**Product**
A folding waiter's corkscrew with a foil blade and a crown cap lifter.

**Who needs it, and why**
- Waiters open bottles at the table, standing, from an apron pocket.
- Long, tight corks take too much strength and often break.

**Goals**
- Draw natural corks 38 to 49 mm long that need up to 450 N.
- Hand force: 120 N at most on the tightest cork.
- Lift the cork at least 40 mm by leverage. The rest may be eased out by hand.
- One hand stays on the bottle and one on the handle. Nothing has to be set by hand while drawing.
- The screw stays upright against 3 N sideways at its point. The lever stays where it is left.
- At 450 N nothing bends for good, with a margin of 1.5.

**Must fit**
- Bottle mouth: bore 18.5 mm, outside 27 to 30 mm.
- Crown cap: the standard 26 mm size, 32 mm across before crimping, 6 mm high.

**Limits**
- Folded, with everything that stands out: 130 × 20 × 35 mm.
- Mass: 70 g at most.
- Wet hands, wine, and washing by hand.
- Life: 10,000 bottles.
- Look: gold and black, our house colours.

**Business**
- 100,000 a year.
- Works cost: €4 at most.

**Maker**
- A cutlery works. Its light presses can't coin detail into the side wall of a formed part.
- Assembly is on simple bench fixtures, with no filing or matching of pieces.

**Design reasoning**

**A 450 N cork and a 120 N hand**

The handle is a lever. Its fulcrum stands on the bottle's rim, the screw hangs close to the fulcrum, and the hand lifts near the far end. The 130 mm limit leaves room for a grip about 95 mm from the fulcrum.

One long stroke would be simplest. A handle swings through about 65° in comfort, so a 40 mm lift needs the screw 40 / (2 × sin 32.5°) = 37 mm from the fulcrum. The hand would then pull 450 × 37 / 95 = 175 N, which is too much.

Two strokes allow a shorter lever. I put the worm's pivot 20 mm along and 3.4 mm up from the main rivet, which is 20.3 mm away. The hand force is 450 × 20.3 / 95 = 96 N, and still 114 N with the grip at 80 mm. Each stroke lifts about 2 × 20.3 × sin 32.5° = 22 mm.

**A second step that finds the rim**

Two strokes need two bearing points on the arm. A lower half that hangs on a hinge is common, but the waiter has to guide it onto the rim. Here the first step is fixed: two teeth on the arm's side walls, about 29 mm from the main rivet. The second is a narrow claw inside the arm, with its tip 51 mm from the main rivet.

During the first stroke the bottle's neck holds the claw in. When the handle is lowered the arm rises, the claw's tip passes the rim, and a small torsion spring swings it out. The claw's tail then stops on the arm. The load presses the tail harder against this stop, so the spring carries none of it.

The teeth are set 2 mm outward on each side, to reach the rim beside the rising cork.

**Steel inside, colour outside**

A cast zinc handle could carry the load and be plated gold. But zinc is about six times as dense as ABS, which puts 70 g at risk, and it needs more finishing. I use two ABS shells round a steel core: a gold-finished cover and a black body, glued with epoxy.

The core is two plates of hardened 420 stainless, 2 mm thick and 1.3 mm apart. The fingers press on the body, the body on the plates' lower edges, and the plates on the worm pin. Beside the folded worm, 44 mm from the main rivet, the plates are only 4 mm deep. Bending there is 96 N × 51 mm / (2 × 2 × 4² / 6 mm³) = 460 MPa. The rounded corner raises this to an estimated 700 MPa, which hardened 420, yielding at about 1,300 MPa, bears with the margin.

Three collared pins, peened at both ends, hold the plates together. Screws would cost more and could work loose.

**The worm**

A solid screw tends to bore the middle out of an old cork, so the worm is an open coil: 2.8 mm wire of 420, 9 mm outside, pitch 10 mm, 4.85 turns. That makes 48.5 mm of coil for a 49 mm cork. The last half turn tapers to a needle.

The wire's end is pressed flat to make the tang, 5.5 × 1.1 mm. This is all the metal the wire holds, and it saves a welded or riveted eye. The worm is hardened after forming and coated with black PTFE.

**One spring for worm and blade**

Both must snap into place. Two springs would mean a second piece and a second anchor. Instead, one flat bow of 1.2 mm hard-rolled 301 hangs on a spacer pin. It passes over the worm's heel and ends under the blade's eye. Flats on heel and eye give the resting places.

I estimate 70 to 95 N on the heel's flat. Over the flat's half width of 1.33 mm this gives 93 to 126 N mm, or 1.4 to 1.9 N at the point, 67 mm away. A stronger bow would come too near its yield, so this one stays short of 3 N.

**An arm that stays put**

Plain riveting gives friction that varies with each blow. The main rivet therefore has a shoulder that fixes the arm's width. Inside the ears, two bought disc springs (8 × 3.2 × 0.3 mm) press with 85 N each. With friction of 0.2 at a radius of 1.6 mm they hold about 54 N mm, more than the 38 N mm of all 62 g hung at the arm's end, 62 mm out. Hardened toothed washers back them, because over 10,000 bottles the springs would wear through the cover's plating.

**Making 100,000 a year**

- Arm, claw, blade, plates, bow and washers are pressed from stainless strip. This asks for one thickness in each piece and generous bends.
- The arm's ears have shallow recesses for the rivet heads. The presses can't coin a side wall, so these are spot-faced.
- The claw's pivot holes lie close to its bends and are drilled afterwards.
- Pins and rivets are cold headed from 304 wire. For both rivets it is bought cold drawn, to yield above 415 MPa.
- The shells are moulded and part on the handle's seam. The cover needs a side core at each cheek. It is plated all over, so its holes leave room for the coats.

**Order of assembly**

1. Stand the spacer pins in one plate, add the bow and the blade, lay on the second plate, and peen.
2. Push on the cover and glue in the body.
3. Put washers and disc springs in the cheeks.
4. Rivet claw and claw spring into the arm, slide the arm over the head, and set the main rivet.
5. Push the worm in against the bow, and press its pin into the near plate. Nothing is hammered against the plated cover.

**Check against the brief**

- Corks 38 to 49 mm long: the 48.5 mm coil serves the longest, but screwed fully in, its point comes through a 38 mm one. Stopped 11 mm short, it lifts only about 33 mm; the buyer must say which will do.
- Hand force, 120 N at most: met at 95 mm, 96 N plus about 3 N of pivot friction, pulling square to the handle. At 80 mm it nears 118 N; where waiters grip must be measured.
- Lift: about 44 mm by geometry; to be tested on bottles of 27 and 30 mm.
- Nothing set by hand: the claw springs out by itself; to be tested.
- Screw upright against 3 N: missed, 1.4 to 1.9 N, and about a quarter less against opening past square. The worm needs a spring of its own, worked out together with the heel's flats to hold 3 N × 67 mm = 201 N mm both ways, and the blade's bow a fixed rest in place of the heel, or it no longer holds the blade shut. This costs a second piece, more pins and the saving of the shared bow; room for both springs under the shut blade is still to be shown.
- Lever stays where left: met by calculation; wear to be tested.
- Margin of 1.5 at 450 N: missed. At the inside of the worm's first coil I estimate 1.0 to 1.2. It needs thicker wire, sized for 1.5 there and tried on old corks, which it may split sooner. The main rivet carries 450 − 96 = 354 N; allowing 400 N as the arm leans, it bends at 200 N × 3.65 mm / 2.65 mm³ = 275 MPa, which soft 304 wouldn't bear; its cold-drawn wire yields above 415 MPa, 1.5 times as much. The claw's rivet, pushed by rim and tail with about 590 N, reaches 295 N × 1.5 mm / 2.65 mm³ = 167 MPa and needs this wire too. The arm itself is still to be worked out. The claw's tail has 1.5 with ordinary friction, and less if oiled. Its strip must be thicker, sized without friction's help; this takes room inside the arm.
- Bottle mouth: the teeth should stand on top of the rim; to be tested.
- Crown cap: the arm has a lip and a window for it; to be tested.
- Folded size: met, 115 × 18 × 32 mm with the thumb tab, against 130 × 20 × 35 mm.
- Mass: about 62 g as drawn. The thicker wire and claw and the worm's own spring come on top, so it must be worked out again against the 70 g.
- Wet use: stainless steel, plated or plain ABS; to be tested.
- Life of 10,000 bottles: to be tested.
- Gold and black: met on cover and body; arm, claw and blade are bright steel, and the buyer must be asked.
- Works cost: not costed; to be priced against the €4 before release. Plated ABS, pressed strip and rivets serve it; the worm's own spring adds to it.
- Assembly: no filing or matching as drawn; a fixture to squeeze the disc springs under the arm is still to be tried.

Also open:

- The shut blade rests only on the bow, so a hard push on its tab can bring the edge onto the spring. It needs a fixed stop.
- The bow runs close to its limit, an estimated 1,100 to 1,300 MPa, when worm and blade are both half open. Its new form must be sized for yield and for 10,000 bottles.
- The cover's solid cheeks may show sink marks and must be cored out.
- Both moulds shut off at under 1° in places, which will wear them; they need more draft or replaceable inserts.

I haven't yet drawn these changes in the model below. Those to worm, spring and claw hold up its release: wire and claw carry the cork's load, and the spring alters the core plates.

design.py (build123d, millimetres) builds the pieces and their assembly, and ends with product, the parts list, where each made piece names the folder of its shop programs. Its other words: bodies: what moves as one, the first standing still; joins: how the copies of a body hold; joints: a tree, each at 0 in the pose drawn; after: joints that move first; holds_by: the pair that keeps a setting, or hand, or load; flexible: thin and springy; stops: copies that meet at the end of a range; followers: pushed along until they touch; springs: their two ends; order: each copy with the way it comes from, and how far; show: about six seconds of the product at work; stands: false if it is held, hung or bolted down; set: formed after fitting; bends: pressed aside as the other moves; yearly: how many are made in a year; spec: the ratings, loads, sizes and flows of such a product.

FILE: design.py
"""Two-step waiter's corkscrew. The handle's pieces and the arm are drawn folded: main rivet at the origin, x toward the tail, z toward the back."""
import math
from functools import cache

from build123d import *


PIVOT_HEIGHT, HANDLE_DROOP = 76.4, 38
ARM_OPEN, WORM_OPEN, BLADE_OPEN, CLAW_OUT = 66, 52, 52, 23
CLAW_IN = 4.5  # past straight, so that the claw lies no further out than the foot
HEAD_SWING = 128  # shared by arm and blade: then the blade's heel meets the bridge
WORM_FOLDED, WORM_STOP = 1, 130

# Pivots
WORM_AT, CLAW_AT = (20, 3.4), (35.6, -7.6)
RIVET_D, PIVOT_HOLE = 3, 3.1
TENON_D, TENON_HOLE = 2.4, 2.5  # the ends of rivets and spacer pins, which swell to fill their holes as they are set against a shoulder
RIVET_HEAD_D, RIVET_HEAD_H, RIVET_DOME = 3.6, 0.75, 0.55
WORM_PIN_L, KNURL_D, KNURL_L, PIN_BORE = 13.6, 3.2, 1.8, 3.4  # the knurl grips the near core plate's honed hole; the cover's holes are clear of it when plated

# Arm; outlines are corners (x, z, radius)
ARM_T = 1.2
ARM_BEND = 1.5 * ARM_T
EAR_R, RECESS_D, RECESS_DEPTH = 6.4, 9.4, 0.3  # the recess is spot-faced, as the press can't coin a side wall
BACK_R, BACK_CENTRE = 100, (25.5, 86.1)
BRIDGE_OFFSET, BRIDGE_SLOPE, BRIDGE_BLEND = 9.3, 16, 20
WING_R, WING_CENTRE, WING_OUT = 33, (27, 29), 2  # the first step, for a bottle's rim of 18.5 bore and 27 to 30 outside
CAP_LIFTER = [(6, -12.8, 0), (6.8, -10, 0), (5.4, -9.6, 0.3), (7.3, -3.2, 2), (20.2, -12.1, 0.6), (20.2, -16, 0)]  # for the 26 mm crown cap
WING = [(26.3, -4.2, 1.5), (29.8, 7.8, 0.8), (19.2, -3.7, 9)]
ARM_SIDE = [(-5.1, -3.8, 0), (-2.1, -7.8, 1.5), (-3.1, -11.2, 0), *CAP_LIFTER, (64, -16, 0), (61.3, -5.1, 1.2), (48, -5.6, 100), (32, -4.3, 20),
            *WING, (9.5, 0.2, 20), (4.2, 4.8, 0)]

# Claw: the second step
CLAW_T, CLAW_W, CLAW_FRONT, CLAW_TIP = 1, 8.9, 4, 18  # the web stands off the pivot so that the rivet's holes lie in the flat of the flanks
CLAW_BEND = 1.5 * CLAW_T
CLAW_TAIL = -9  # it stops on the arm's web
CLAW_EYE = 3.8  # the flanks' corner behind the pivot, rounded just clear of the arm's bends
CLAW_SIDE = [(CLAW_TAIL, CLAW_FRONT + 1, 0), (CLAW_TAIL, -1, 0.8), (0, -CLAW_EYE, 5), (14.2, -0.4, 7), (CLAW_TIP, 1.6, 0.8), (CLAW_TIP, CLAW_FRONT + 1, 0)]
SPRING_WIRE, SPRING_R, SPRING_TURNS, SPRING_PITCH, SPRING_LEG = 0.4, 1.8, 5, 0.7, 8
SPRING_UPPER, SPRING_LOWER, SPRING_PRELOAD = 7.3, 34.2, 60  # the legs' angles off the claw's line, and how much wider they stand when free

# Worm: one wire, pressed flat for the tang and tapered to a needle along its helix
WIRE_D = 2.8
COIL_R, PITCH, TURNS = 3.1, 10, 4.85
COIL_AXIS, COIL_START, LEAD_IN = -1.6, 18.3, 72  # the axis beside the pivot; how far down and round the true helix begins
NEEDLE_TURNS, NEEDLE_TIP_D = 0.5, 0.2
TANG_T, TANG_W, RUN_OUT = 0.4 * WIRE_D, 1.96 * WIRE_D, 1.2 * WIRE_D
FLAT_END, SHOULDER_AT, SHOULDER_R = 8.4, 9.8, 0.6
HEEL_R = 3.05  # the round between the flats for folded and square; a third flat eases the back spring at the end of a stroke

# Blade
BLADE_T = 1.2
BLADE_EDGE = [(4.6, 4.5), (17, 9.2), (31.4, 12.2)]
TAB_ROOT = [(21.2, 14.9, 0), (11.6, 13.3, 0)]
BLADE_SPINE = [(31, 13.4, 0.5), (27, 14, 10), (21.4, 14.1, 0.7), *TAB_ROOT, (11.6, 12.5, 0.7), (3, 10.2, 30), (-5, 7.4, 0.7), (-4.1, 5.2, 2)]
TAB_L, TAB_BEND, TAB_ANGLE = 2.2, 2.2, 25
TEETH, TOOTH_START, TOOTH_PITCH, TOOTH_H, TOOTH_RAKE = 24, 2, 1, 0.55, 25
BEVEL_ANGLE, FLUTE_ANGLE, FLUTE_SPAN, POINT_LAND = 26, 35, (-1.3, 4), 0.1
EYE_R, EYE_FLAT, EYE_ANGLE = 3.5, 3.3, -40  # a detent flat for shut and one for open, and where the back spring bears on them
BLADE_KICK, BLADE_STEP = 6, 2  # along those flats: the shut blade lies on the spring, and the open one meets its end

# Handle: x, half width at the seam, then the heights of seam, back and belly
ROWS = [(-7, 5.8, -6, 6.2, None), (3, 6.1, -4.6, 8.7, None), (11, 6.3, -0.8, 10.6, None), (18, 6.4, -0.5, 11.9, -1.7), (23, 6.45, 0.2, 12.7, -2),
        (28, 6.55, 2.6, 13.4, -2.6), (32, 6.8, 5.1, 13.8, -0.2), (37, 7.2, 7.5, 14.2, 4.4), (43, 7.6, 8.9, 14.5, 7.2), (50, 8, 9.2, 14.6, 7.8),
        (60, 8.4, 8, 14.2, 6.5), (70, 8.8, 5.6, 13.3, 3.3), (80, 9, 2.8, 11.8, -0.7), (90, 8, 1.2, 9.7, -2.1), (98, 6, 1.5, 7.6, -1.2),
        (103, 4, 2.5, 6.1, 0.6), (106.5, 2.2, 3.5, 5.1, 2.4), (108.5, 0.8, 4.1, 4.6, 3.6)]
# The hollow for the worm, and the wall over it: x, half width, the height of that width, crown
HOLLOW = [(32, 2, 0, 4), (38, 5, 2, 7), (44, 6.2, 4.5, 7.6), (52, 6.8, 5.5, 7.9), (60, 6.8, 4.5, 7.5), (70, 6.4, 2, 6.7), (80, 6, 0, 5.8),
          (86, 5, -1, 4.6), (90, 3.2, -2, 2), (91.5, 1.5, -2.5, -0.5)]
HOLLOW_BACK = [(50, 5.2, 8.9, 9.7), (60, 6.4, 7.7, 9.2), (70, 7.1, 5.3, 8.3), (80, 7.1, 2.5, 7.3), (86, 6.2, 1.4, 6.2), (90, 4.6, 0.9, 4.2), (92.5, 2.4, 0.8, 2)]
RIM_R, RIM_FROM = 1.2, 47  # the hollow's rim is rolled where the fingers pull
ROOF_FRONT, STEP_LINE, STEP_TAPER = 3.8, [(1.8, 7.6), (16.5, -0.9)], 15
WALL, FLANK_DRAFT, SLOT_DRAFT, HEAD_R, CHEEK_Y, CHEEK_END = 1.2, 2, 0.6, 5.7, 4.6, 23.5
BLADE_SLOT_W, BLADE_SLOT_END = 2.2, 33
PEG_D, PEG_H, PEG_PLAY, PEG_Y, PEGS_X, BOSS_L = 1.6, 3, 0.2, 4.6, (30, 94), 4  # pegs and seam are glued with epoxy, which holds on the plating
SLOT_PLAY, SEAT_PLAY = 0.1, 0.15  # a side: beside the spacer pins' heads, and round the washers

# Steel core: two plates riveted tight on three collared pins
GAP, PLATE_T, PLATE_HEAD_R = 1.3, 2, 5
PLATE_BACK = [(3, 5.5), (11, 7.8), (20, 9.5), (32, 11.8), (43, 12.7), (50, 12.8), (60, 12.5), (70, 11.6), (80, 10.1), (90, 7.9), (98, 5.6)]
PLATE_FRONT = [(-1, 4.5), (1.8, -4.7), (12.5, -1.8), (27, -0.9), (28.4, 5.9), (41, 5.9), (43.7, 8.7)]
PLATE_SEAT = [(44.5, 8.75), (52, 9), (60, 8.6), (70, 7.8), (80, 6.8), (86, 5.6), (90, 3.3), (94, 0.9), (100, 1.2)]
COLLAR_D, PIN_HEAD_D, PIN_HEAD_H = 3.5, 3.3, 0.3
STOP_ARM, ANCHOR_AT, TAIL_PIN_AT = 6.2, (39.5, 9.2), (95, 3.6)

# Back spring: a flat bow that hangs on one pin, passes over the worm's heel and ends under the blade's eye
BOW_T, BOW_END_DEPTH, BOW_EYE_D, BOW_HOLE, BOW_TIP = 1.2, 1.5, 6.6, 3.6, 1.8
BOW_ON_WORM, BOW_ON_BLADE = 0.5, 0.35  # it is drawn unloaded, this far into their flats: 70 N on the worm and 40 N on the blade once the pins' play is taken up
BOW_BACK = [(29, 8.7, 0), (17.3, 8.2, 14), (7.6, 3.9, 8)]
BOW_KNEE, BOW_LAND, BOW_BELLY = (8.3, 2.2, 8), (17.7, 21.9), (29, 6.8, 0)

# On the main rivet
WASHER_T, WASHER_D, WASHER_ROOT_D, WASHER_TEETH, WASHER_TOOTH_W = 1.8, 9, 7.5, 6, 2.2
DISC_D, DISC_BORE, DISC_T, DISC_FREE, DISC_FITTED = 8, 3.2, 0.3, 0.55, 0.4  # DIN 2093 disc spring: 85 N as fitted

PLATE_OUT = GAP / 2 + PLATE_T
WASHER_OUT, SLOT_Y = PLATE_OUT + WASHER_T, PLATE_OUT + PIN_HEAD_H + SLOT_PLAY
ARM_W = 2 * (WASHER_OUT + DISC_FITTED + ARM_T)
PINS = [tuple((Pos(*WORM_AT) * Rot(0, 0, -WORM_STOP) * Pos(STOP_ARM, -(TANG_W + COLLAR_D) / 2)).position)[:2], ANCHOR_AT, TAIL_PIN_AT]  # the first is the worm's stop


def rounded(corners):
    """A face inside corners (x, y, radius)."""
    with BuildSketch() as face:
        Polygon(*[c[:2] for c in corners], align=None)
        for x, y, radius in corners:
            if radius:
                fillet(face.vertices().sort_by_distance((x, y, 0))[0], radius)
    return face.sketch


def arch(x, half, widest, crown, full, skirt):
    """A section across x: drafted flanks from skirt beyond its widest line, and a crown that is fuller as full goes from 1 to 1.3."""
    way, lean = math.copysign(1, crown - widest), math.tan(math.radians(FLANK_DRAFT))
    rise = (crown - widest) * 0.8
    at = lambda side, z: (x, side * (half - lean * way * (z - widest)), z)
    spring, foot = crown - rise, widest - way * skirt
    poles = [at(-1, spring), at(-1, spring + full * rise), (x, 0, spring + rise * (8 - 4 * full) / 3), at(1, spring + full * rise), at(1, spring)]
    with BuildLine() as section:
        Bezier(*poles)
        Polyline(poles[-1], at(1, foot), at(-1, foot), poles[0])
    return section.wire()


def lofted(rows, full, skirt):
    """A solid through a section at each row, and one more on the curve between each two rows."""
    ends = [[2 * a - b for a, b in zip(*pair)] for pair in (rows[:2], rows[:-3:-1])]
    run = [ends[0], *rows, ends[1]]
    between = [[(9 * (b + c) - a - d) / 16 for a, b, c, d in zip(*run[k:k + 4])] for k in range(len(rows) - 1)]
    return Solid.make_loft([arch(*row, full, skirt) for row in sorted([*map(list, rows), *between])])


def slot(half, x0, x1, draft):
    """A prism along x, half wide at the worm pin's height; it widens downward by draft."""
    lean = math.tan(math.radians(draft))
    with BuildPart() as prism:
        with BuildSketch(Plane.YZ.offset(x0)):
            Polygon(*[(side * (half - lean * (z - WORM_AT[1])), z) for side, z in ((1, -8), (1, 16), (-1, 16), (-1, -8))], align=None)
        extrude(amount=x1 - x0)
    return prism.part


def arm_form(inset):
    """What the arm's outer face encloses, or with inset ARM_T its inner face."""
    half, hollow, round_ = ARM_W / 2 - inset, ARM_BEND + inset, ARM_BEND + ARM_T - inset
    swing = math.degrees(math.acos(1 - WING_OUT / (hollow + round_)))
    with BuildPart() as form:
        with BuildSketch(Plane.XZ) as side:
            with Locations(BACK_CENTRE):
                Circle(BACK_R - inset)
            with Locations(Rot(0, 0, -BRIDGE_SLOPE) * Pos(0, inset - BRIDGE_OFFSET)):
                Rectangle(200, 60, align=(Align.CENTER, Align.MIN), mode=Mode.INTERSECT)
            fillet(side.vertices().sort_by(Axis.Y)[0], BRIDGE_BLEND - inset)
            with Locations((28, 0)):
                Rectangle(84, 40, mode=Mode.INTERSECT)
        extrude(amount=half, both=True)
        fillet([e for e in form.edges() if abs(e.center().Y) > 1 and e.center().Z < 0 and abs(e.tangent_at().X) > 0.5], ARM_BEND + ARM_T - inset)
        with BuildSketch(Plane((WING_CENTRE[0], 0, WING_CENTRE[1]))):
            with BuildLine():
                root = JernArc((WING_R, half), (-1, 0), hollow, -swing)
                crest = JernArc(root @ 1, root % 1, round_, swing)
                Polyline(crest @ 1, (0, half + WING_OUT), (0, 0), (WING_R, 0), root @ 0)
            make_face()
            mirror(about=Plane.XZ)
        revolve(axis=Axis((WING_CENTRE[0], 0, WING_CENTRE[1]), (0, 1, 0)))
    return form.part


def make_arm():
    with BuildPart() as arm:
        add(arm_form(0))
        add(arm_form(ARM_T), mode=Mode.SUBTRACT)
        with BuildSketch(Plane.XZ):
            add(rounded(ARM_SIDE))
            Circle(EAR_R)
        extrude(amount=ARM_W, both=True, mode=Mode.INTERSECT)
        for hole, side in ((PIVOT_HOLE, 1), (TENON_HOLE, -1)):
            with BuildSketch(Plane.XZ):
                with Locations((0, 0), CLAW_AT):
                    Circle(hole / 2)
            extrude(amount=side * ARM_W, mode=Mode.SUBTRACT)
        with BuildSketch(Plane.XZ.offset(ARM_W / 2), Plane.XZ.offset(-ARM_W / 2)):
            Circle(RECESS_D / 2)
        extrude(amount=RECESS_DEPTH, both=True, mode=Mode.SUBTRACT)
    return arm.part


def make_claw():
    with BuildPart() as claw:
        with BuildSketch(Plane.YZ.offset(CLAW_TAIL)):
            with Locations((0, CLAW_FRONT - 10)):
                RectangleRounded(CLAW_W, 20, CLAW_BEND + CLAW_T)
                RectangleRounded(CLAW_W - 2 * CLAW_T, 20 - 2 * CLAW_T, CLAW_BEND, mode=Mode.SUBTRACT)
        extrude(amount=CLAW_TIP - CLAW_TAIL)
        with BuildSketch(Plane.XZ):
            add(rounded(CLAW_SIDE))
            Circle(PIVOT_HOLE / 2, mode=Mode.SUBTRACT)
        extrude(amount=CLAW_W, both=True, mode=Mode.INTERSECT)
    return claw.part


SPRING_WIND = 360 * SPRING_TURNS + 180 - SPRING_UPPER - SPRING_LOWER
SPRING_L = SPRING_PITCH * SPRING_WIND / 360


def make_claw_spring():
    """Coil about z; the first leg comes in along +y to (SPRING_R, 0, 0)."""
    with BuildPart() as spring:
        with BuildLine() as coil:
            Helix(SPRING_PITCH, SPRING_L, SPRING_R)
        with BuildSketch(Plane.XZ):
            with Locations((SPRING_R, 0)):
                Circle(SPRING_WIRE / 2)
        sweep(is_frenet=True)
        for end in spring.faces().filter_by(GeomType.PLANE):
            extrude(end, SPRING_LEG)
    return spring.part


def helix(start, turns):
    """The worm's centre line over so many turns from start."""
    return Pos(COIL_AXIS, 0, -COIL_START - start * PITCH) * Rot(180, 0, LEAD_IN + 360 * start) * Edge.make_helix(PITCH, PITCH * turns, COIL_R)


COIL, NEEDLE = helix(0, TURNS - NEEDLE_TURNS), helix(TURNS - NEEDLE_TURNS, NEEDLE_TURNS)


def needle_radius(along):
    return (WIRE_D - (WIRE_D - NEEDLE_TIP_D) * along ** 1.2) / 2


def make_worm():
    """Pivot at the origin, hanging down -z."""
    with BuildPart() as worm:
        with BuildSketch(Plane.XZ):
            Circle(HEEL_R)
            Rectangle(TANG_W, TANG_W, mode=Mode.INTERSECT)
            with Locations(Rot(0, 0, WORM_STOP) * Pos(TANG_W / 2, 0)):
                Rectangle(HEEL_R, TANG_W, align=(Align.MIN, Align.CENTER), mode=Mode.SUBTRACT)
            Rectangle(TANG_W, FLAT_END, align=(Align.CENTER, Align.MAX))
            Circle(PIVOT_HOLE / 2, mode=Mode.SUBTRACT)
        extrude(amount=TANG_T / 2, both=True)
        with BuildSketch(Plane.XY.offset(-FLAT_END)):
            Rectangle(TANG_W, TANG_T)
        with BuildSketch(Plane.XY.offset(-FLAT_END - RUN_OUT)):
            Circle(WIRE_D / 2)
        loft()
        with BuildSketch(Plane.XZ):
            with Locations((-WIRE_D / 2, -SHOULDER_AT)):
                RectangleRounded(WIRE_D, 2 * RUN_OUT, SHOULDER_R, align=Align.MAX)
        extrude(amount=WIRE_D, both=True, mode=Mode.SUBTRACT)
        with BuildLine():
            Spline((0, 0, -FLAT_END - RUN_OUT), COIL @ 0, tangents=[(0, 0, -1), COIL % 0])
        with BuildSketch(Plane.XY.offset(-FLAT_END - RUN_OUT)):
            Circle(WIRE_D / 2)
        sweep()
        with BuildSketch(Plane(COIL @ 0, z_dir=COIL % 0)):
            Circle(WIRE_D / 2)
        sweep(path=COIL, is_frenet=True)
        for along in [k / 8 for k in range(9)]:
            with BuildSketch(Plane(NEEDLE @ along, z_dir=NEEDLE % along)):
                Circle(needle_radius(along))
        loft()
    return worm.part


TAB_LINE, EDGE_ARC = Edge.make_line(*TAB_ROOT[::-1]), Edge.make_three_point_arc(*BLADE_EDGE)
TAB, TAB_W = Plane(TAB_LINE @ 0.5, x_dir=TAB_LINE % 0), TAB_LINE.length
BEVEL = Plane((0, 0, 0), x_dir=EDGE_ARC % 0.5).location * Rot(0, 0, -TOOTH_RAKE) * Rot(BEVEL_ANGLE, 0, 0)  # y runs up the flutes
FLUTES = [(BEVEL.inverse() * Pos(EDGE_ARC @ ((TOOTH_START + k * TOOTH_PITCH) / EDGE_ARC.length) + (0, TOOTH_H, 0))).position for k in range(TEETH)]  # each gullet's root
POINT_LINE = Edge.make_line(EDGE_ARC @ ((TOOTH_START + (TEETH - 2) * TOOTH_PITCH) / EDGE_ARC.length), EDGE_ARC @ 1 + EDGE_ARC % 1)  # the edge beyond the teeth


def at_eye(swing, out, along, radius=0):
    """A corner beside the blade's pivot: out toward the back spring and along it, with the blade opened by swing."""
    return *tuple(Vector(out, along).rotate(Axis.Z, EYE_ANGLE - swing))[:2], radius


def blade_blank():
    land = math.sqrt(EYE_R ** 2 - EYE_FLAT ** 2)
    shut, opened = at_eye(0, EYE_FLAT, -land), at_eye(HEAD_SWING, EYE_FLAT, land)
    step = [at_eye(HEAD_SWING, EYE_FLAT + BOW_END_DEPTH, -BLADE_STEP, 0.5), at_eye(HEAD_SWING, EYE_FLAT, -BLADE_STEP)]
    with BuildSketch() as blank:
        with BuildLine():
            RadiusArc(shut[:2], opened[:2], EYE_R)
            Line(shut[:2], opened[:2])
        make_face()
        add(rounded([shut, at_eye(0, EYE_FLAT, BLADE_KICK, 0.5), (*BLADE_EDGE[0], 0.7), (*BLADE_EDGE[1], 80), (*BLADE_EDGE[2], 0.5), *BLADE_SPINE, *step, opened]))
    return blank.sketch


def tab_blank():
    with BuildSketch() as tab:
        Ellipse(TAB_W / 2, TAB_L)
        Rectangle(TAB_W + 1, TAB_L + 1, align=(Align.CENTER, Align.MAX), mode=Mode.SUBTRACT)
    return tab.sketch


def make_blade():
    """Flat on XY; a row of raked flutes on top makes both the bevel and the teeth, and the point has a plain bevel."""
    with BuildPart() as blade:
        extrude(blade_blank(), BLADE_T, dir=(0, 0, 1))
        Hole(PIVOT_HOLE / 2)
        with BuildSketch(Plane(TAB.origin, x_dir=TAB.x_dir, z_dir=-TAB.y_dir)):
            Rectangle(TAB_W, BLADE_T, align=(Align.CENTER, Align.MIN))
        revolve(axis=Axis(TAB.origin - (0, 0, TAB_BEND), -TAB.x_dir), revolution_arc=TAB_ANGLE)
        with BuildSketch(TAB.location * Pos(0, 0, -TAB_BEND) * Rot(-TAB_ANGLE, 0, 0) * Pos(0, 0, TAB_BEND)):
            add(tab_blank())
        extrude(amount=BLADE_T)
        with BuildSketch(*[BEVEL * Pos(root + (0, FLUTE_SPAN[1], 0)) * Rot(90, 0, 0) for root in FLUTES]):
            Polygon((0, 0), (0, 3), (-3 / math.tan(math.radians(FLUTE_ANGLE)), 3), align=None)
        extrude(amount=FLUTE_SPAN[1] - FLUTE_SPAN[0], mode=Mode.SUBTRACT)
        with BuildSketch(Plane(POINT_LINE @ 0, x_dir=POINT_LINE % 0).location * Pos(0, 0, POINT_LAND) * Rot(BEVEL_ANGLE, 0, 0)):
            Rectangle(POINT_LINE.length, 6, align=(Align.MIN, Align.CENTER))
        extrude(amount=BLADE_T, mode=Mode.SUBTRACT)
    return blade.part


def plate_outline():
    with BuildSketch() as outline:
        with BuildLine():
            FilletPolyline(PLATE_BACK[0], *PLATE_FRONT, PLATE_SEAT[0], radius=1.5)
            Spline(*PLATE_SEAT)
            Spline(*PLATE_BACK)
            RadiusArc(PLATE_BACK[-1], PLATE_SEAT[-1], 3)
        make_face()
        Circle(PLATE_HEAD_R)
    return outline.sketch


def make_core_plate():
    with BuildPart() as plate:
        extrude(plate_outline(), PLATE_T, dir=(0, 0, 1))
        with Locations((0, 0), WORM_AT):
            Hole(PIVOT_HOLE / 2)
        with Locations(*PINS):
            Hole(TENON_HOLE / 2)
    return plate.part


def make_spacer_pin():
    """As set, with a flat head on each plate."""
    with BuildPart() as pin:
        Cylinder(COLLAR_D / 2, GAP)
        Cylinder(TENON_HOLE / 2, 2 * PLATE_OUT)
        with Locations(*[(0, 0, side * (PLATE_OUT + PIN_HEAD_H / 2)) for side in (1, -1)]):
            Cylinder(PIN_HEAD_D / 2, PIN_HEAD_H)
    return pin.part


def bow_outline():
    face, land = EYE_FLAT - BOW_ON_BLADE, WORM_AT[1] + TANG_W / 2 - BOW_ON_WORM
    tip = at_eye(0, face - 0.1, -BOW_TIP, 0.3), at_eye(0, face + BOW_END_DEPTH - 0.1, -BOW_TIP, 0.6)
    root = [(ANCHOR_AT[0], ANCHOR_AT[1] + side * BOW_END_DEPTH / 2, 0) for side in (-1, 1)]
    with BuildSketch() as outline:
        add(rounded([*tip, BOW_KNEE, *[(x, land, 8) for x in BOW_LAND], BOW_BELLY, *root, *BOW_BACK]))
        with Locations(ANCHOR_AT):
            Circle(BOW_EYE_D / 2)
        fillet(outline.vertices().sort_by_distance((ANCHOR_AT[0] - BOW_EYE_D / 2, ANCHOR_AT[1], 0))[:2], 1.5)
    return outline.sketch


def make_back_spring():
    with BuildPart() as bow:
        extrude(bow_outline(), BOW_T, dir=(0, 0, 1))
        with Locations(ANCHOR_AT):
            Hole(BOW_HOLE / 2)
    return bow.part

def washer_outline(play=0):
    with BuildSketch() as star:
        Circle(WASHER_ROOT_D / 2 + play)
        with PolarLocations(WASHER_D / 2 - 1, WASHER_TEETH):
            RectangleRounded(2 + 2 * play, WASHER_TOOTH_W + 2 * play, 0.7)
    return star.sketch


def make_toothed_washer():
    with BuildPart() as washer:
        extrude(washer_outline(), WASHER_T)
        Hole(PIVOT_HOLE / 2)
    return washer.part

def make_disc_spring():
    """Unloaded: the rim stands on z = 0, and the ear presses the crown down."""
    with BuildPart() as disc:
        with BuildSketch(Plane.XZ):
            Polygon((DISC_D / 2, 0), (DISC_D / 2, DISC_T), (DISC_BORE / 2, DISC_FREE), (DISC_BORE / 2, DISC_FREE - DISC_T), align=None)
        revolve(axis=Axis.Z)
    return disc.part


def dome(diameter, top, way=1):
    """The outline of a domed end, from its rim to the axis at z = way * top."""
    return RadiusArc((diameter / 2, way * (top - RIVET_DOME)), (0, way * top), -way * (diameter ** 2 / 4 + RIVET_DOME ** 2) / (2 * RIVET_DOME))


def make_rivet(recess=0, tail=0):
    """As set, with two heads; with a tail, as it comes from the header. Its shoulder lies against the far flank, and fixes the arm's width."""
    grip, shoulder = ARM_W / 2 - recess, ARM_T - ARM_W / 2
    with BuildPart() as rivet:
        with BuildSketch(Plane.XZ):
            with BuildLine():
                head = dome(RIVET_HEAD_D, grip + RIVET_HEAD_H)
                shank = Polyline(head @ 0, (RIVET_HEAD_D / 2, grip), (RIVET_D / 2, grip), (RIVET_D / 2, shoulder))
                if tail:
                    end = Polyline(shank @ 1, (TENON_D / 2, shoulder), (TENON_D / 2, -grip - tail), (0, -grip - tail))
                else:
                    end = dome(RIVET_HEAD_D, grip + RIVET_HEAD_H, -1)
                    Polyline(shank @ 1, (TENON_HOLE / 2, shoulder), (TENON_HOLE / 2, -grip), (RIVET_HEAD_D / 2, -grip), end @ 0)
                Line(end @ 1, head @ 1)
            make_face()
        revolve(axis=Axis.Z)
    return rivet.part


def make_worm_pin():
    """Domed at both ends and pressed into the core, so that nothing is set against the plated cover."""
    with BuildPart() as pin:
        with BuildSketch(Plane.XZ):
            with BuildLine():
                near, far = dome(RIVET_D, WORM_PIN_L / 2), dome(RIVET_D, WORM_PIN_L / 2, -1)
                Line(near @ 0, far @ 0)
                Line(near @ 1, far @ 1)
            make_face()
        revolve(axis=Axis.Z)
        with Locations((0, 0, PLATE_OUT - KNURL_L / 2)):
            Cylinder(KNURL_D / 2, KNURL_L)
    return pin.part


@cache
def above_seam():
    """All that lies above the seam between cover and body, which runs on round the underside of the head."""
    chin = (HEAD_R * math.sin(math.radians(30)), -HEAD_R * math.cos(math.radians(30)))
    with BuildPart() as above:
        with BuildSketch(Plane.XZ):
            with BuildLine():
                RadiusArc((-HEAD_R, 0), chin, -HEAD_R)
                seam = Spline(chin, *[(x, z) for x, _, z, _, _ in ROWS[2:]], (112, 4.5))
                Polyline(seam @ 1, (130, 4.5), (130, 35), (-25, 35), (-25, 0), (-HEAD_R, 0))
            make_face()
        extrude(amount=30, both=True)
    return above.part


@cache
def cover_skin():
    return lofted([row[:4] for row in ROWS], 1.2, 2)


@cache
def cover_room():
    """The cover's inside: cheeks and bosses stand in to the core plates, and the blade's slot opens the roof."""
    with BuildPart() as room:
        add(lofted([(x, half - WALL, seam, top - WALL) for x, half, seam, top, _ in ROWS[:-2]], 1.25, 3))
        with BuildPart(mode=Mode.SUBTRACT):
            for x0, x1 in [(-10, CHEEK_END), *[(x - BOSS_L / 2, x + BOSS_L / 2) for x in PEGS_X]]:
                with BuildSketch(Plane.XZ):
                    with Locations(((x0 + x1) / 2, 4)):
                        Trapezoid(x1 - x0, 22, 90 + SLOT_DRAFT)
                extrude(amount=12, both=True)
            add(slot(SLOT_Y, -12, 110, SLOT_DRAFT), mode=Mode.SUBTRACT)
        groove = slot(BLADE_SLOT_W / 2, 0, BLADE_SLOT_END, SLOT_DRAFT)
        add(groove.fillet(0.9, [e for e in groove.faces().sort_by(Axis.X)[-1].edges() if e.length > BLADE_SLOT_W * 2]))
        add(slot(SLOT_Y, -8, ROOF_FRONT + 0.2, SLOT_DRAFT))
        add(pegs(PEG_PLAY))
    return room.part


def pegs(play=0):
    """The body's pegs, or with play the cover's holes for them."""
    with BuildPart() as posts:
        for x, seam in [(x, above_seam().find_intersection_points(Axis((x, 0, -20), (0, 0, 1)))[0][0].Z) for x in PEGS_X]:
            with Locations((x, PEG_Y, seam - 1), (x, -PEG_Y, seam - 1)):
                Cylinder((PEG_D + play) / 2, PEG_H + 1 + 2 * play, align=(Align.CENTER, Align.CENTER, Align.MIN))
    return posts.part


def before_head():
    """What lies in front of the head's round and the roof."""
    with BuildPart() as front:
        with BuildSketch(Plane.XZ):
            Polygon((-12, 0), (ROOF_FRONT - 0.6, 0), (ROOF_FRONT + 0.4, 17), (-12, 17), align=None)
            Circle(HEAD_R, mode=Mode.SUBTRACT)
        extrude(amount=12, both=True)
    return front.part


def side_core():
    """What the near side of the cover lacks: the step for the arm, the seats of washer and disc spring, and the worm pin's hole."""
    (x0, z0), (x1, z1) = STEP_LINE
    with BuildPart() as core:
        with BuildSketch(Plane.XZ.offset(CHEEK_Y)):
            Polygon((-9, z0), (-9, -8), (x1, -8), (x1, z1), (x0, z0), align=None)
        extrude(amount=4, taper=-STEP_TAPER)
        with BuildSketch(Plane.XZ.offset(SLOT_Y - 0.3)):
            add(washer_outline(SEAT_PLAY))
            with Locations(WORM_AT):
                Circle(PIN_BORE / 2)
        extrude(amount=5)
        with BuildSketch(Plane.XZ.offset(WASHER_OUT - SEAT_PLAY)):
            Circle(DISC_D / 2 + SEAT_PLAY)
        extrude(amount=3)
    return core.part


def make_cover():
    with BuildPart() as cover:
        add(cover_skin())
        add(cover_room(), mode=Mode.SUBTRACT)
        add(above_seam(), mode=Mode.INTERSECT)
        add(before_head(), mode=Mode.SUBTRACT)
        add([side_core(), side_core().mirror(Plane.XZ)], mode=Mode.SUBTRACT)
    return cover.part


@cache
def body_skin():
    return lofted([(x, half, seam, belly) for x, half, seam, _, belly in ROWS if belly is not None], 1.15, 1)


@cache
def hollow():
    return lofted(HOLLOW, 1, 8)


@cache
def hollow_back():
    """The wall over the hollow, where it rises into the cover."""
    return lofted(HOLLOW_BACK, 1, 0.2)


@cache
def core_seat():
    """Room for the core plates: a slot through the body's nose, and a seat along its top."""
    with BuildPart() as seat:
        with BuildSketch(Plane.XZ):
            with BuildLine():
                edge = Spline(*PLATE_SEAT)
                Polyline(edge @ 1, (102, 14), (15, 14), (15, -5), (PLATE_SEAT[0][0] - 0.3, -5), edge @ 0)
            make_face()
        extrude(amount=5, both=True)
        add(slot(SLOT_Y, 10, 110, -SLOT_DRAFT), mode=Mode.INTERSECT)
    return seat.part


def make_body():
    with BuildPart() as body:
        add(body_skin())
        add(above_seam(), mode=Mode.SUBTRACT)
        add(hollow_back())
        add(pegs())
        add(core_seat(), mode=Mode.SUBTRACT)
        add(hollow(), mode=Mode.SUBTRACT)
        fillet([e for e in body.edges(Select.NEW) if e.center().X > RIM_FROM], RIM_R)
    return body.part


HANDLE = Pos(0, 0, PIVOT_HEIGHT) * Rot(0, HANDLE_DROOP, 0)
ARM = HANDLE * Rot(0, ARM_OPEN, 0)
CLAW = ARM * Pos(CLAW_AT[0], 0, CLAW_AT[1]) * Rot(0, -CLAW_OUT, 0)
WORM = HANDLE * Pos(WORM_AT[0], 0, WORM_AT[1]) * Rot(0, WORM_OPEN - 90, 0)
ACROSS = Rot(90, 0, 0)
STACK = HANDLE * ACROSS
SPRING = CLAW * ACROSS * Pos(0, 0, -SPRING_L / 2) * Rot(0, 0, 90 + SPRING_UPPER)

if __name__ == "__main__":
    plate, pin, washer, disc = make_core_plate(), make_spacer_pin(), make_toothed_washer(), make_disc_spring()
    assembly = Compound(children=[
        HANDLE * make_cover(),  # Cover-1
        HANDLE * make_body(),  # Body-1
        *[STACK * Pos(0, 0, z) * plate for z in (-PLATE_OUT, GAP / 2)],  # Core plate
        *[STACK * Pos(*at) * pin for at in PINS],  # Spacer pin
        STACK * Pos(0, 0, -BOW_T / 2) * make_back_spring(),  # Back spring-1
        *[STACK * Pos(0, 0, z) * washer for z in (-WASHER_OUT, PLATE_OUT)],  # Toothed washer
        *[STACK * Rot(turn, 0, 0) * Pos(0, 0, WASHER_OUT) * disc for turn in (180, 0)],  # Disc spring
        STACK * Pos(0, 0, -BLADE_T / 2) * Rot(0, 0, BLADE_OPEN) * make_blade(),  # Blade-1
        WORM * make_worm(),  # Worm-1
        WORM * ACROSS * make_worm_pin(),  # Worm pin-1
        ARM * make_arm(),  # Arm-1
        CLAW * make_claw(),  # Claw-1
        SPRING * make_claw_spring(),  # Claw spring-1
        STACK * make_rivet(RECESS_DEPTH),  # Main rivet-1
        CLAW * ACROSS * make_rivet(),  # Rivet-1
    ])

FROM_FRONT = {"from": [0, -1, 0], "travel": 25}
PIN_COPIES = [f"Spacer pin-{k + 1}" for k in range(len(PINS))]
product = {"name": "Waiter's corkscrew", "yearly": 100000, "pieces": {
    "Cover": {"folder": "cover", "material": "ABS", "finish": "gold"},
    "Body": {"folder": "body", "material": "ABS", "finish": "black plastic"},
    "Core plate": {"folder": "core_plate", "material": "stainless steel 420", "finish": "blackened steel"},
    "Spacer pin": {"folder": "spacer_pin", "material": "stainless steel 304", "finish": "stainless steel", "set": True},
    "Back spring": {"folder": "back_spring", "material": "stainless spring steel 301", "finish": "stainless steel", "flexible": True},
    "Toothed washer": {"folder": "toothed_washer", "material": "stainless steel 420", "finish": "stainless steel"},
    "Disc spring": {"bought": "disc spring DIN 2093 8 x 3.2 x 0.3, free height 0.55, 85 N at 0.4", "material": "stainless spring steel 301", "finish": "stainless steel", "flexible": True},
    "Blade": {"folder": "blade", "material": "stainless steel 420", "finish": "polished stainless steel"},
    "Worm": {"folder": "worm", "material": "stainless steel 420", "finish": "black paint"},  # black PTFE
    "Worm pin": {"folder": "worm_pin", "material": "stainless steel 304", "finish": "stainless steel"},
    "Arm": {"folder": "arm", "material": "stainless steel 420", "finish": "polished stainless steel"},
    "Claw": {"folder": "claw", "material": "stainless steel 420", "finish": "polished stainless steel"},
    "Claw spring": {"folder": "claw_spring", "material": "stainless spring steel 301", "finish": "stainless steel", "flexible": True},
    "Main rivet": {"folder": "main_rivet", "material": "stainless steel 304", "finish": "stainless steel", "set": True},
    "Rivet": {"folder": "rivet", "material": "stainless steel 304", "finish": "stainless steel", "set": True}},
    "bodies": {"handle": [], "arm": ["Arm-1", "Main rivet-1", "Rivet-1"], "claw": ["Claw-1", "Claw spring-1"], "worm": ["Worm-1"], "blade": ["Blade-1"]},
    "joins": [["Body-1", "Cover-1", "glue"], ["Worm pin-1", "Core plate-2", "press"], ["Main rivet-1", "Arm-1", "stake"], ["Rivet-1", "Arm-1", "stake"],
              *[[pin, plate, "stake"] for pin in PIN_COPIES for plate in ("Core plate-1", "Core plate-2")]],
    "joints": [
        {"name": "arm", "type": "hinge", "on": "handle", "moves": "arm", "at": HANDLE.position, "axis": [0, 1, 0],
         "range": [-ARM_OPEN, HEAD_SWING - ARM_OPEN], "after": {"blade": -BLADE_OPEN, "worm": WORM_FOLDED - WORM_OPEN}, "holds_by": ["Disc spring-2", "Arm-1"]},
        {"name": "worm", "type": "hinge", "on": "handle", "moves": "worm", "at": WORM.position, "axis": [0, 1, 0],
         "range": [WORM_FOLDED - WORM_OPEN, WORM_STOP - WORM_OPEN], "after": {"blade": -BLADE_OPEN, "arm": HEAD_SWING - ARM_OPEN}, "holds_by": ["Back spring-1", "Worm-1"]},
        {"name": "blade", "type": "hinge", "on": "handle", "moves": "blade", "at": HANDLE.position, "axis": [0, -1, 0],
         "range": [-BLADE_OPEN, HEAD_SWING - BLADE_OPEN], "after": {"worm": WORM_FOLDED - WORM_OPEN, "arm": -ARM_OPEN}, "holds_by": ["Back spring-1", "Blade-1"]},
        {"name": "claw", "type": "hinge", "on": "arm", "moves": "claw", "at": CLAW.position, "axis": [0, -1, 0], "range": [-CLAW_OUT - CLAW_IN, 0]}],
    "stops": [*[{"joint": "claw", "at": end, "between": ["Claw-1", "Arm-1"]} for end in (-CLAW_OUT - CLAW_IN, 0)],
              {"joint": "worm", "at": WORM_FOLDED - WORM_OPEN, "between": ["Worm-1", "Body-1"]},
              {"joint": "worm", "at": WORM_STOP - WORM_OPEN, "between": ["Worm-1", "Spacer pin-1"]},
              {"joint": "blade", "at": -BLADE_OPEN, "between": ["Blade-1", "Back spring-1"]},
              {"joint": "blade", "at": HEAD_SWING - BLADE_OPEN, "between": ["Blade-1", "Arm-1"]},
              {"joint": "arm", "at": -ARM_OPEN, "between": ["Arm-1", "Body-1"]},
              {"joint": "arm", "at": HEAD_SWING - ARM_OPEN, "between": ["Arm-1", "Blade-1"]}],
    "followers": [{"joint": "claw", "between": ["Claw-1", "Worm-1"], "toward": 1}],  # in the first stroke the bottle's neck presses it in too
    "bends": [["Back spring-1", "Worm-1"], ["Back spring-1", "Blade-1"]],
    "springs": [{"copy": "Claw spring-1", "from": ["claw", (SPRING * Pos(SPRING_R, -SPRING_LEG, 0)).position],
                 "to": ["arm", (SPRING * Rot(0, 0, SPRING_WIND) * Pos(SPRING_R, SPRING_LEG, SPRING_L)).position]}],
    "order": [  # guide pins hold blade, claw and spring until the rivets push them out; the worm comes last, and loads the back spring
        {"put": ["Core plate-1"]},
        {"put": PIN_COPIES, **FROM_FRONT},
        *[{"put": [copy], **FROM_FRONT} for copy in ("Back spring-1", "Blade-1", "Core plate-2")],
        {"put": ["Cover-1"], "from": Plane(HANDLE).z_dir, "travel": 45},
        {"put": ["Body-1"], "from": -Plane(HANDLE).z_dir, "travel": 25},
        *[{"put": [copy], **FROM_FRONT} for copy in ("Toothed washer-2", "Disc spring-2")],
        *[{"put": [copy], "from": [0, 1, 0], "travel": 25} for copy in ("Toothed washer-1", "Disc spring-1")],
        {"group": "arm", "steps": [{"put": ["Arm-1"]}, *[{"put": [copy], "from": Plane(ARM).z_dir, "travel": 25} for copy in ("Claw spring-1", "Claw-1")],
                                   {"put": ["Rivet-1"], **FROM_FRONT}]},
        {"put": ["@arm"], "from": -Plane(ARM).z_dir, "travel": 30},
        {"put": ["Main rivet-1"], **FROM_FRONT},
        {"put": ["Worm-1"], "from": [0, 0, -1], "travel": 25},
        {"put": ["Worm pin-1"], **FROM_FRONT}],
    "show": [
             {"move": {"blade": -BLADE_OPEN}, "seconds": 0.5},
             {"move": {"arm": -14, "worm": 8}, "seconds": 0.3},
             {"move": {"arm": 55, "worm": 73}, "seconds": 0.7},  # the first stroke
             {"move": {"arm": -24, "worm": -7}, "seconds": 0.6},
             {"move": {"arm": HEAD_SWING - ARM_OPEN, "worm": WORM_STOP - WORM_OPEN}, "seconds": 0.9},  # the second stroke
             {"move": {"worm": WORM_FOLDED - WORM_OPEN}, "seconds": 0.7},
             {"move": {"arm": -ARM_OPEN}, "seconds": 0.8},
             {"move": {"blade": HEAD_SWING - BLADE_OPEN}, "seconds": 0.7},
             {"move": {"blade": 0}, "seconds": 0.5},
             {"move": {"arm": 0}, "seconds": 0.5},
             {"move": {"worm": 0}, "seconds": 0.4}],
    "stands": False,
    "spec": {"grams": 62, "loads": [{"on": "Worm-1", "newtons": 450, "way": [0, 0, -1], "at": (WORM * Pos(COIL_AXIS, 0, -COIL_START)).position}]}}
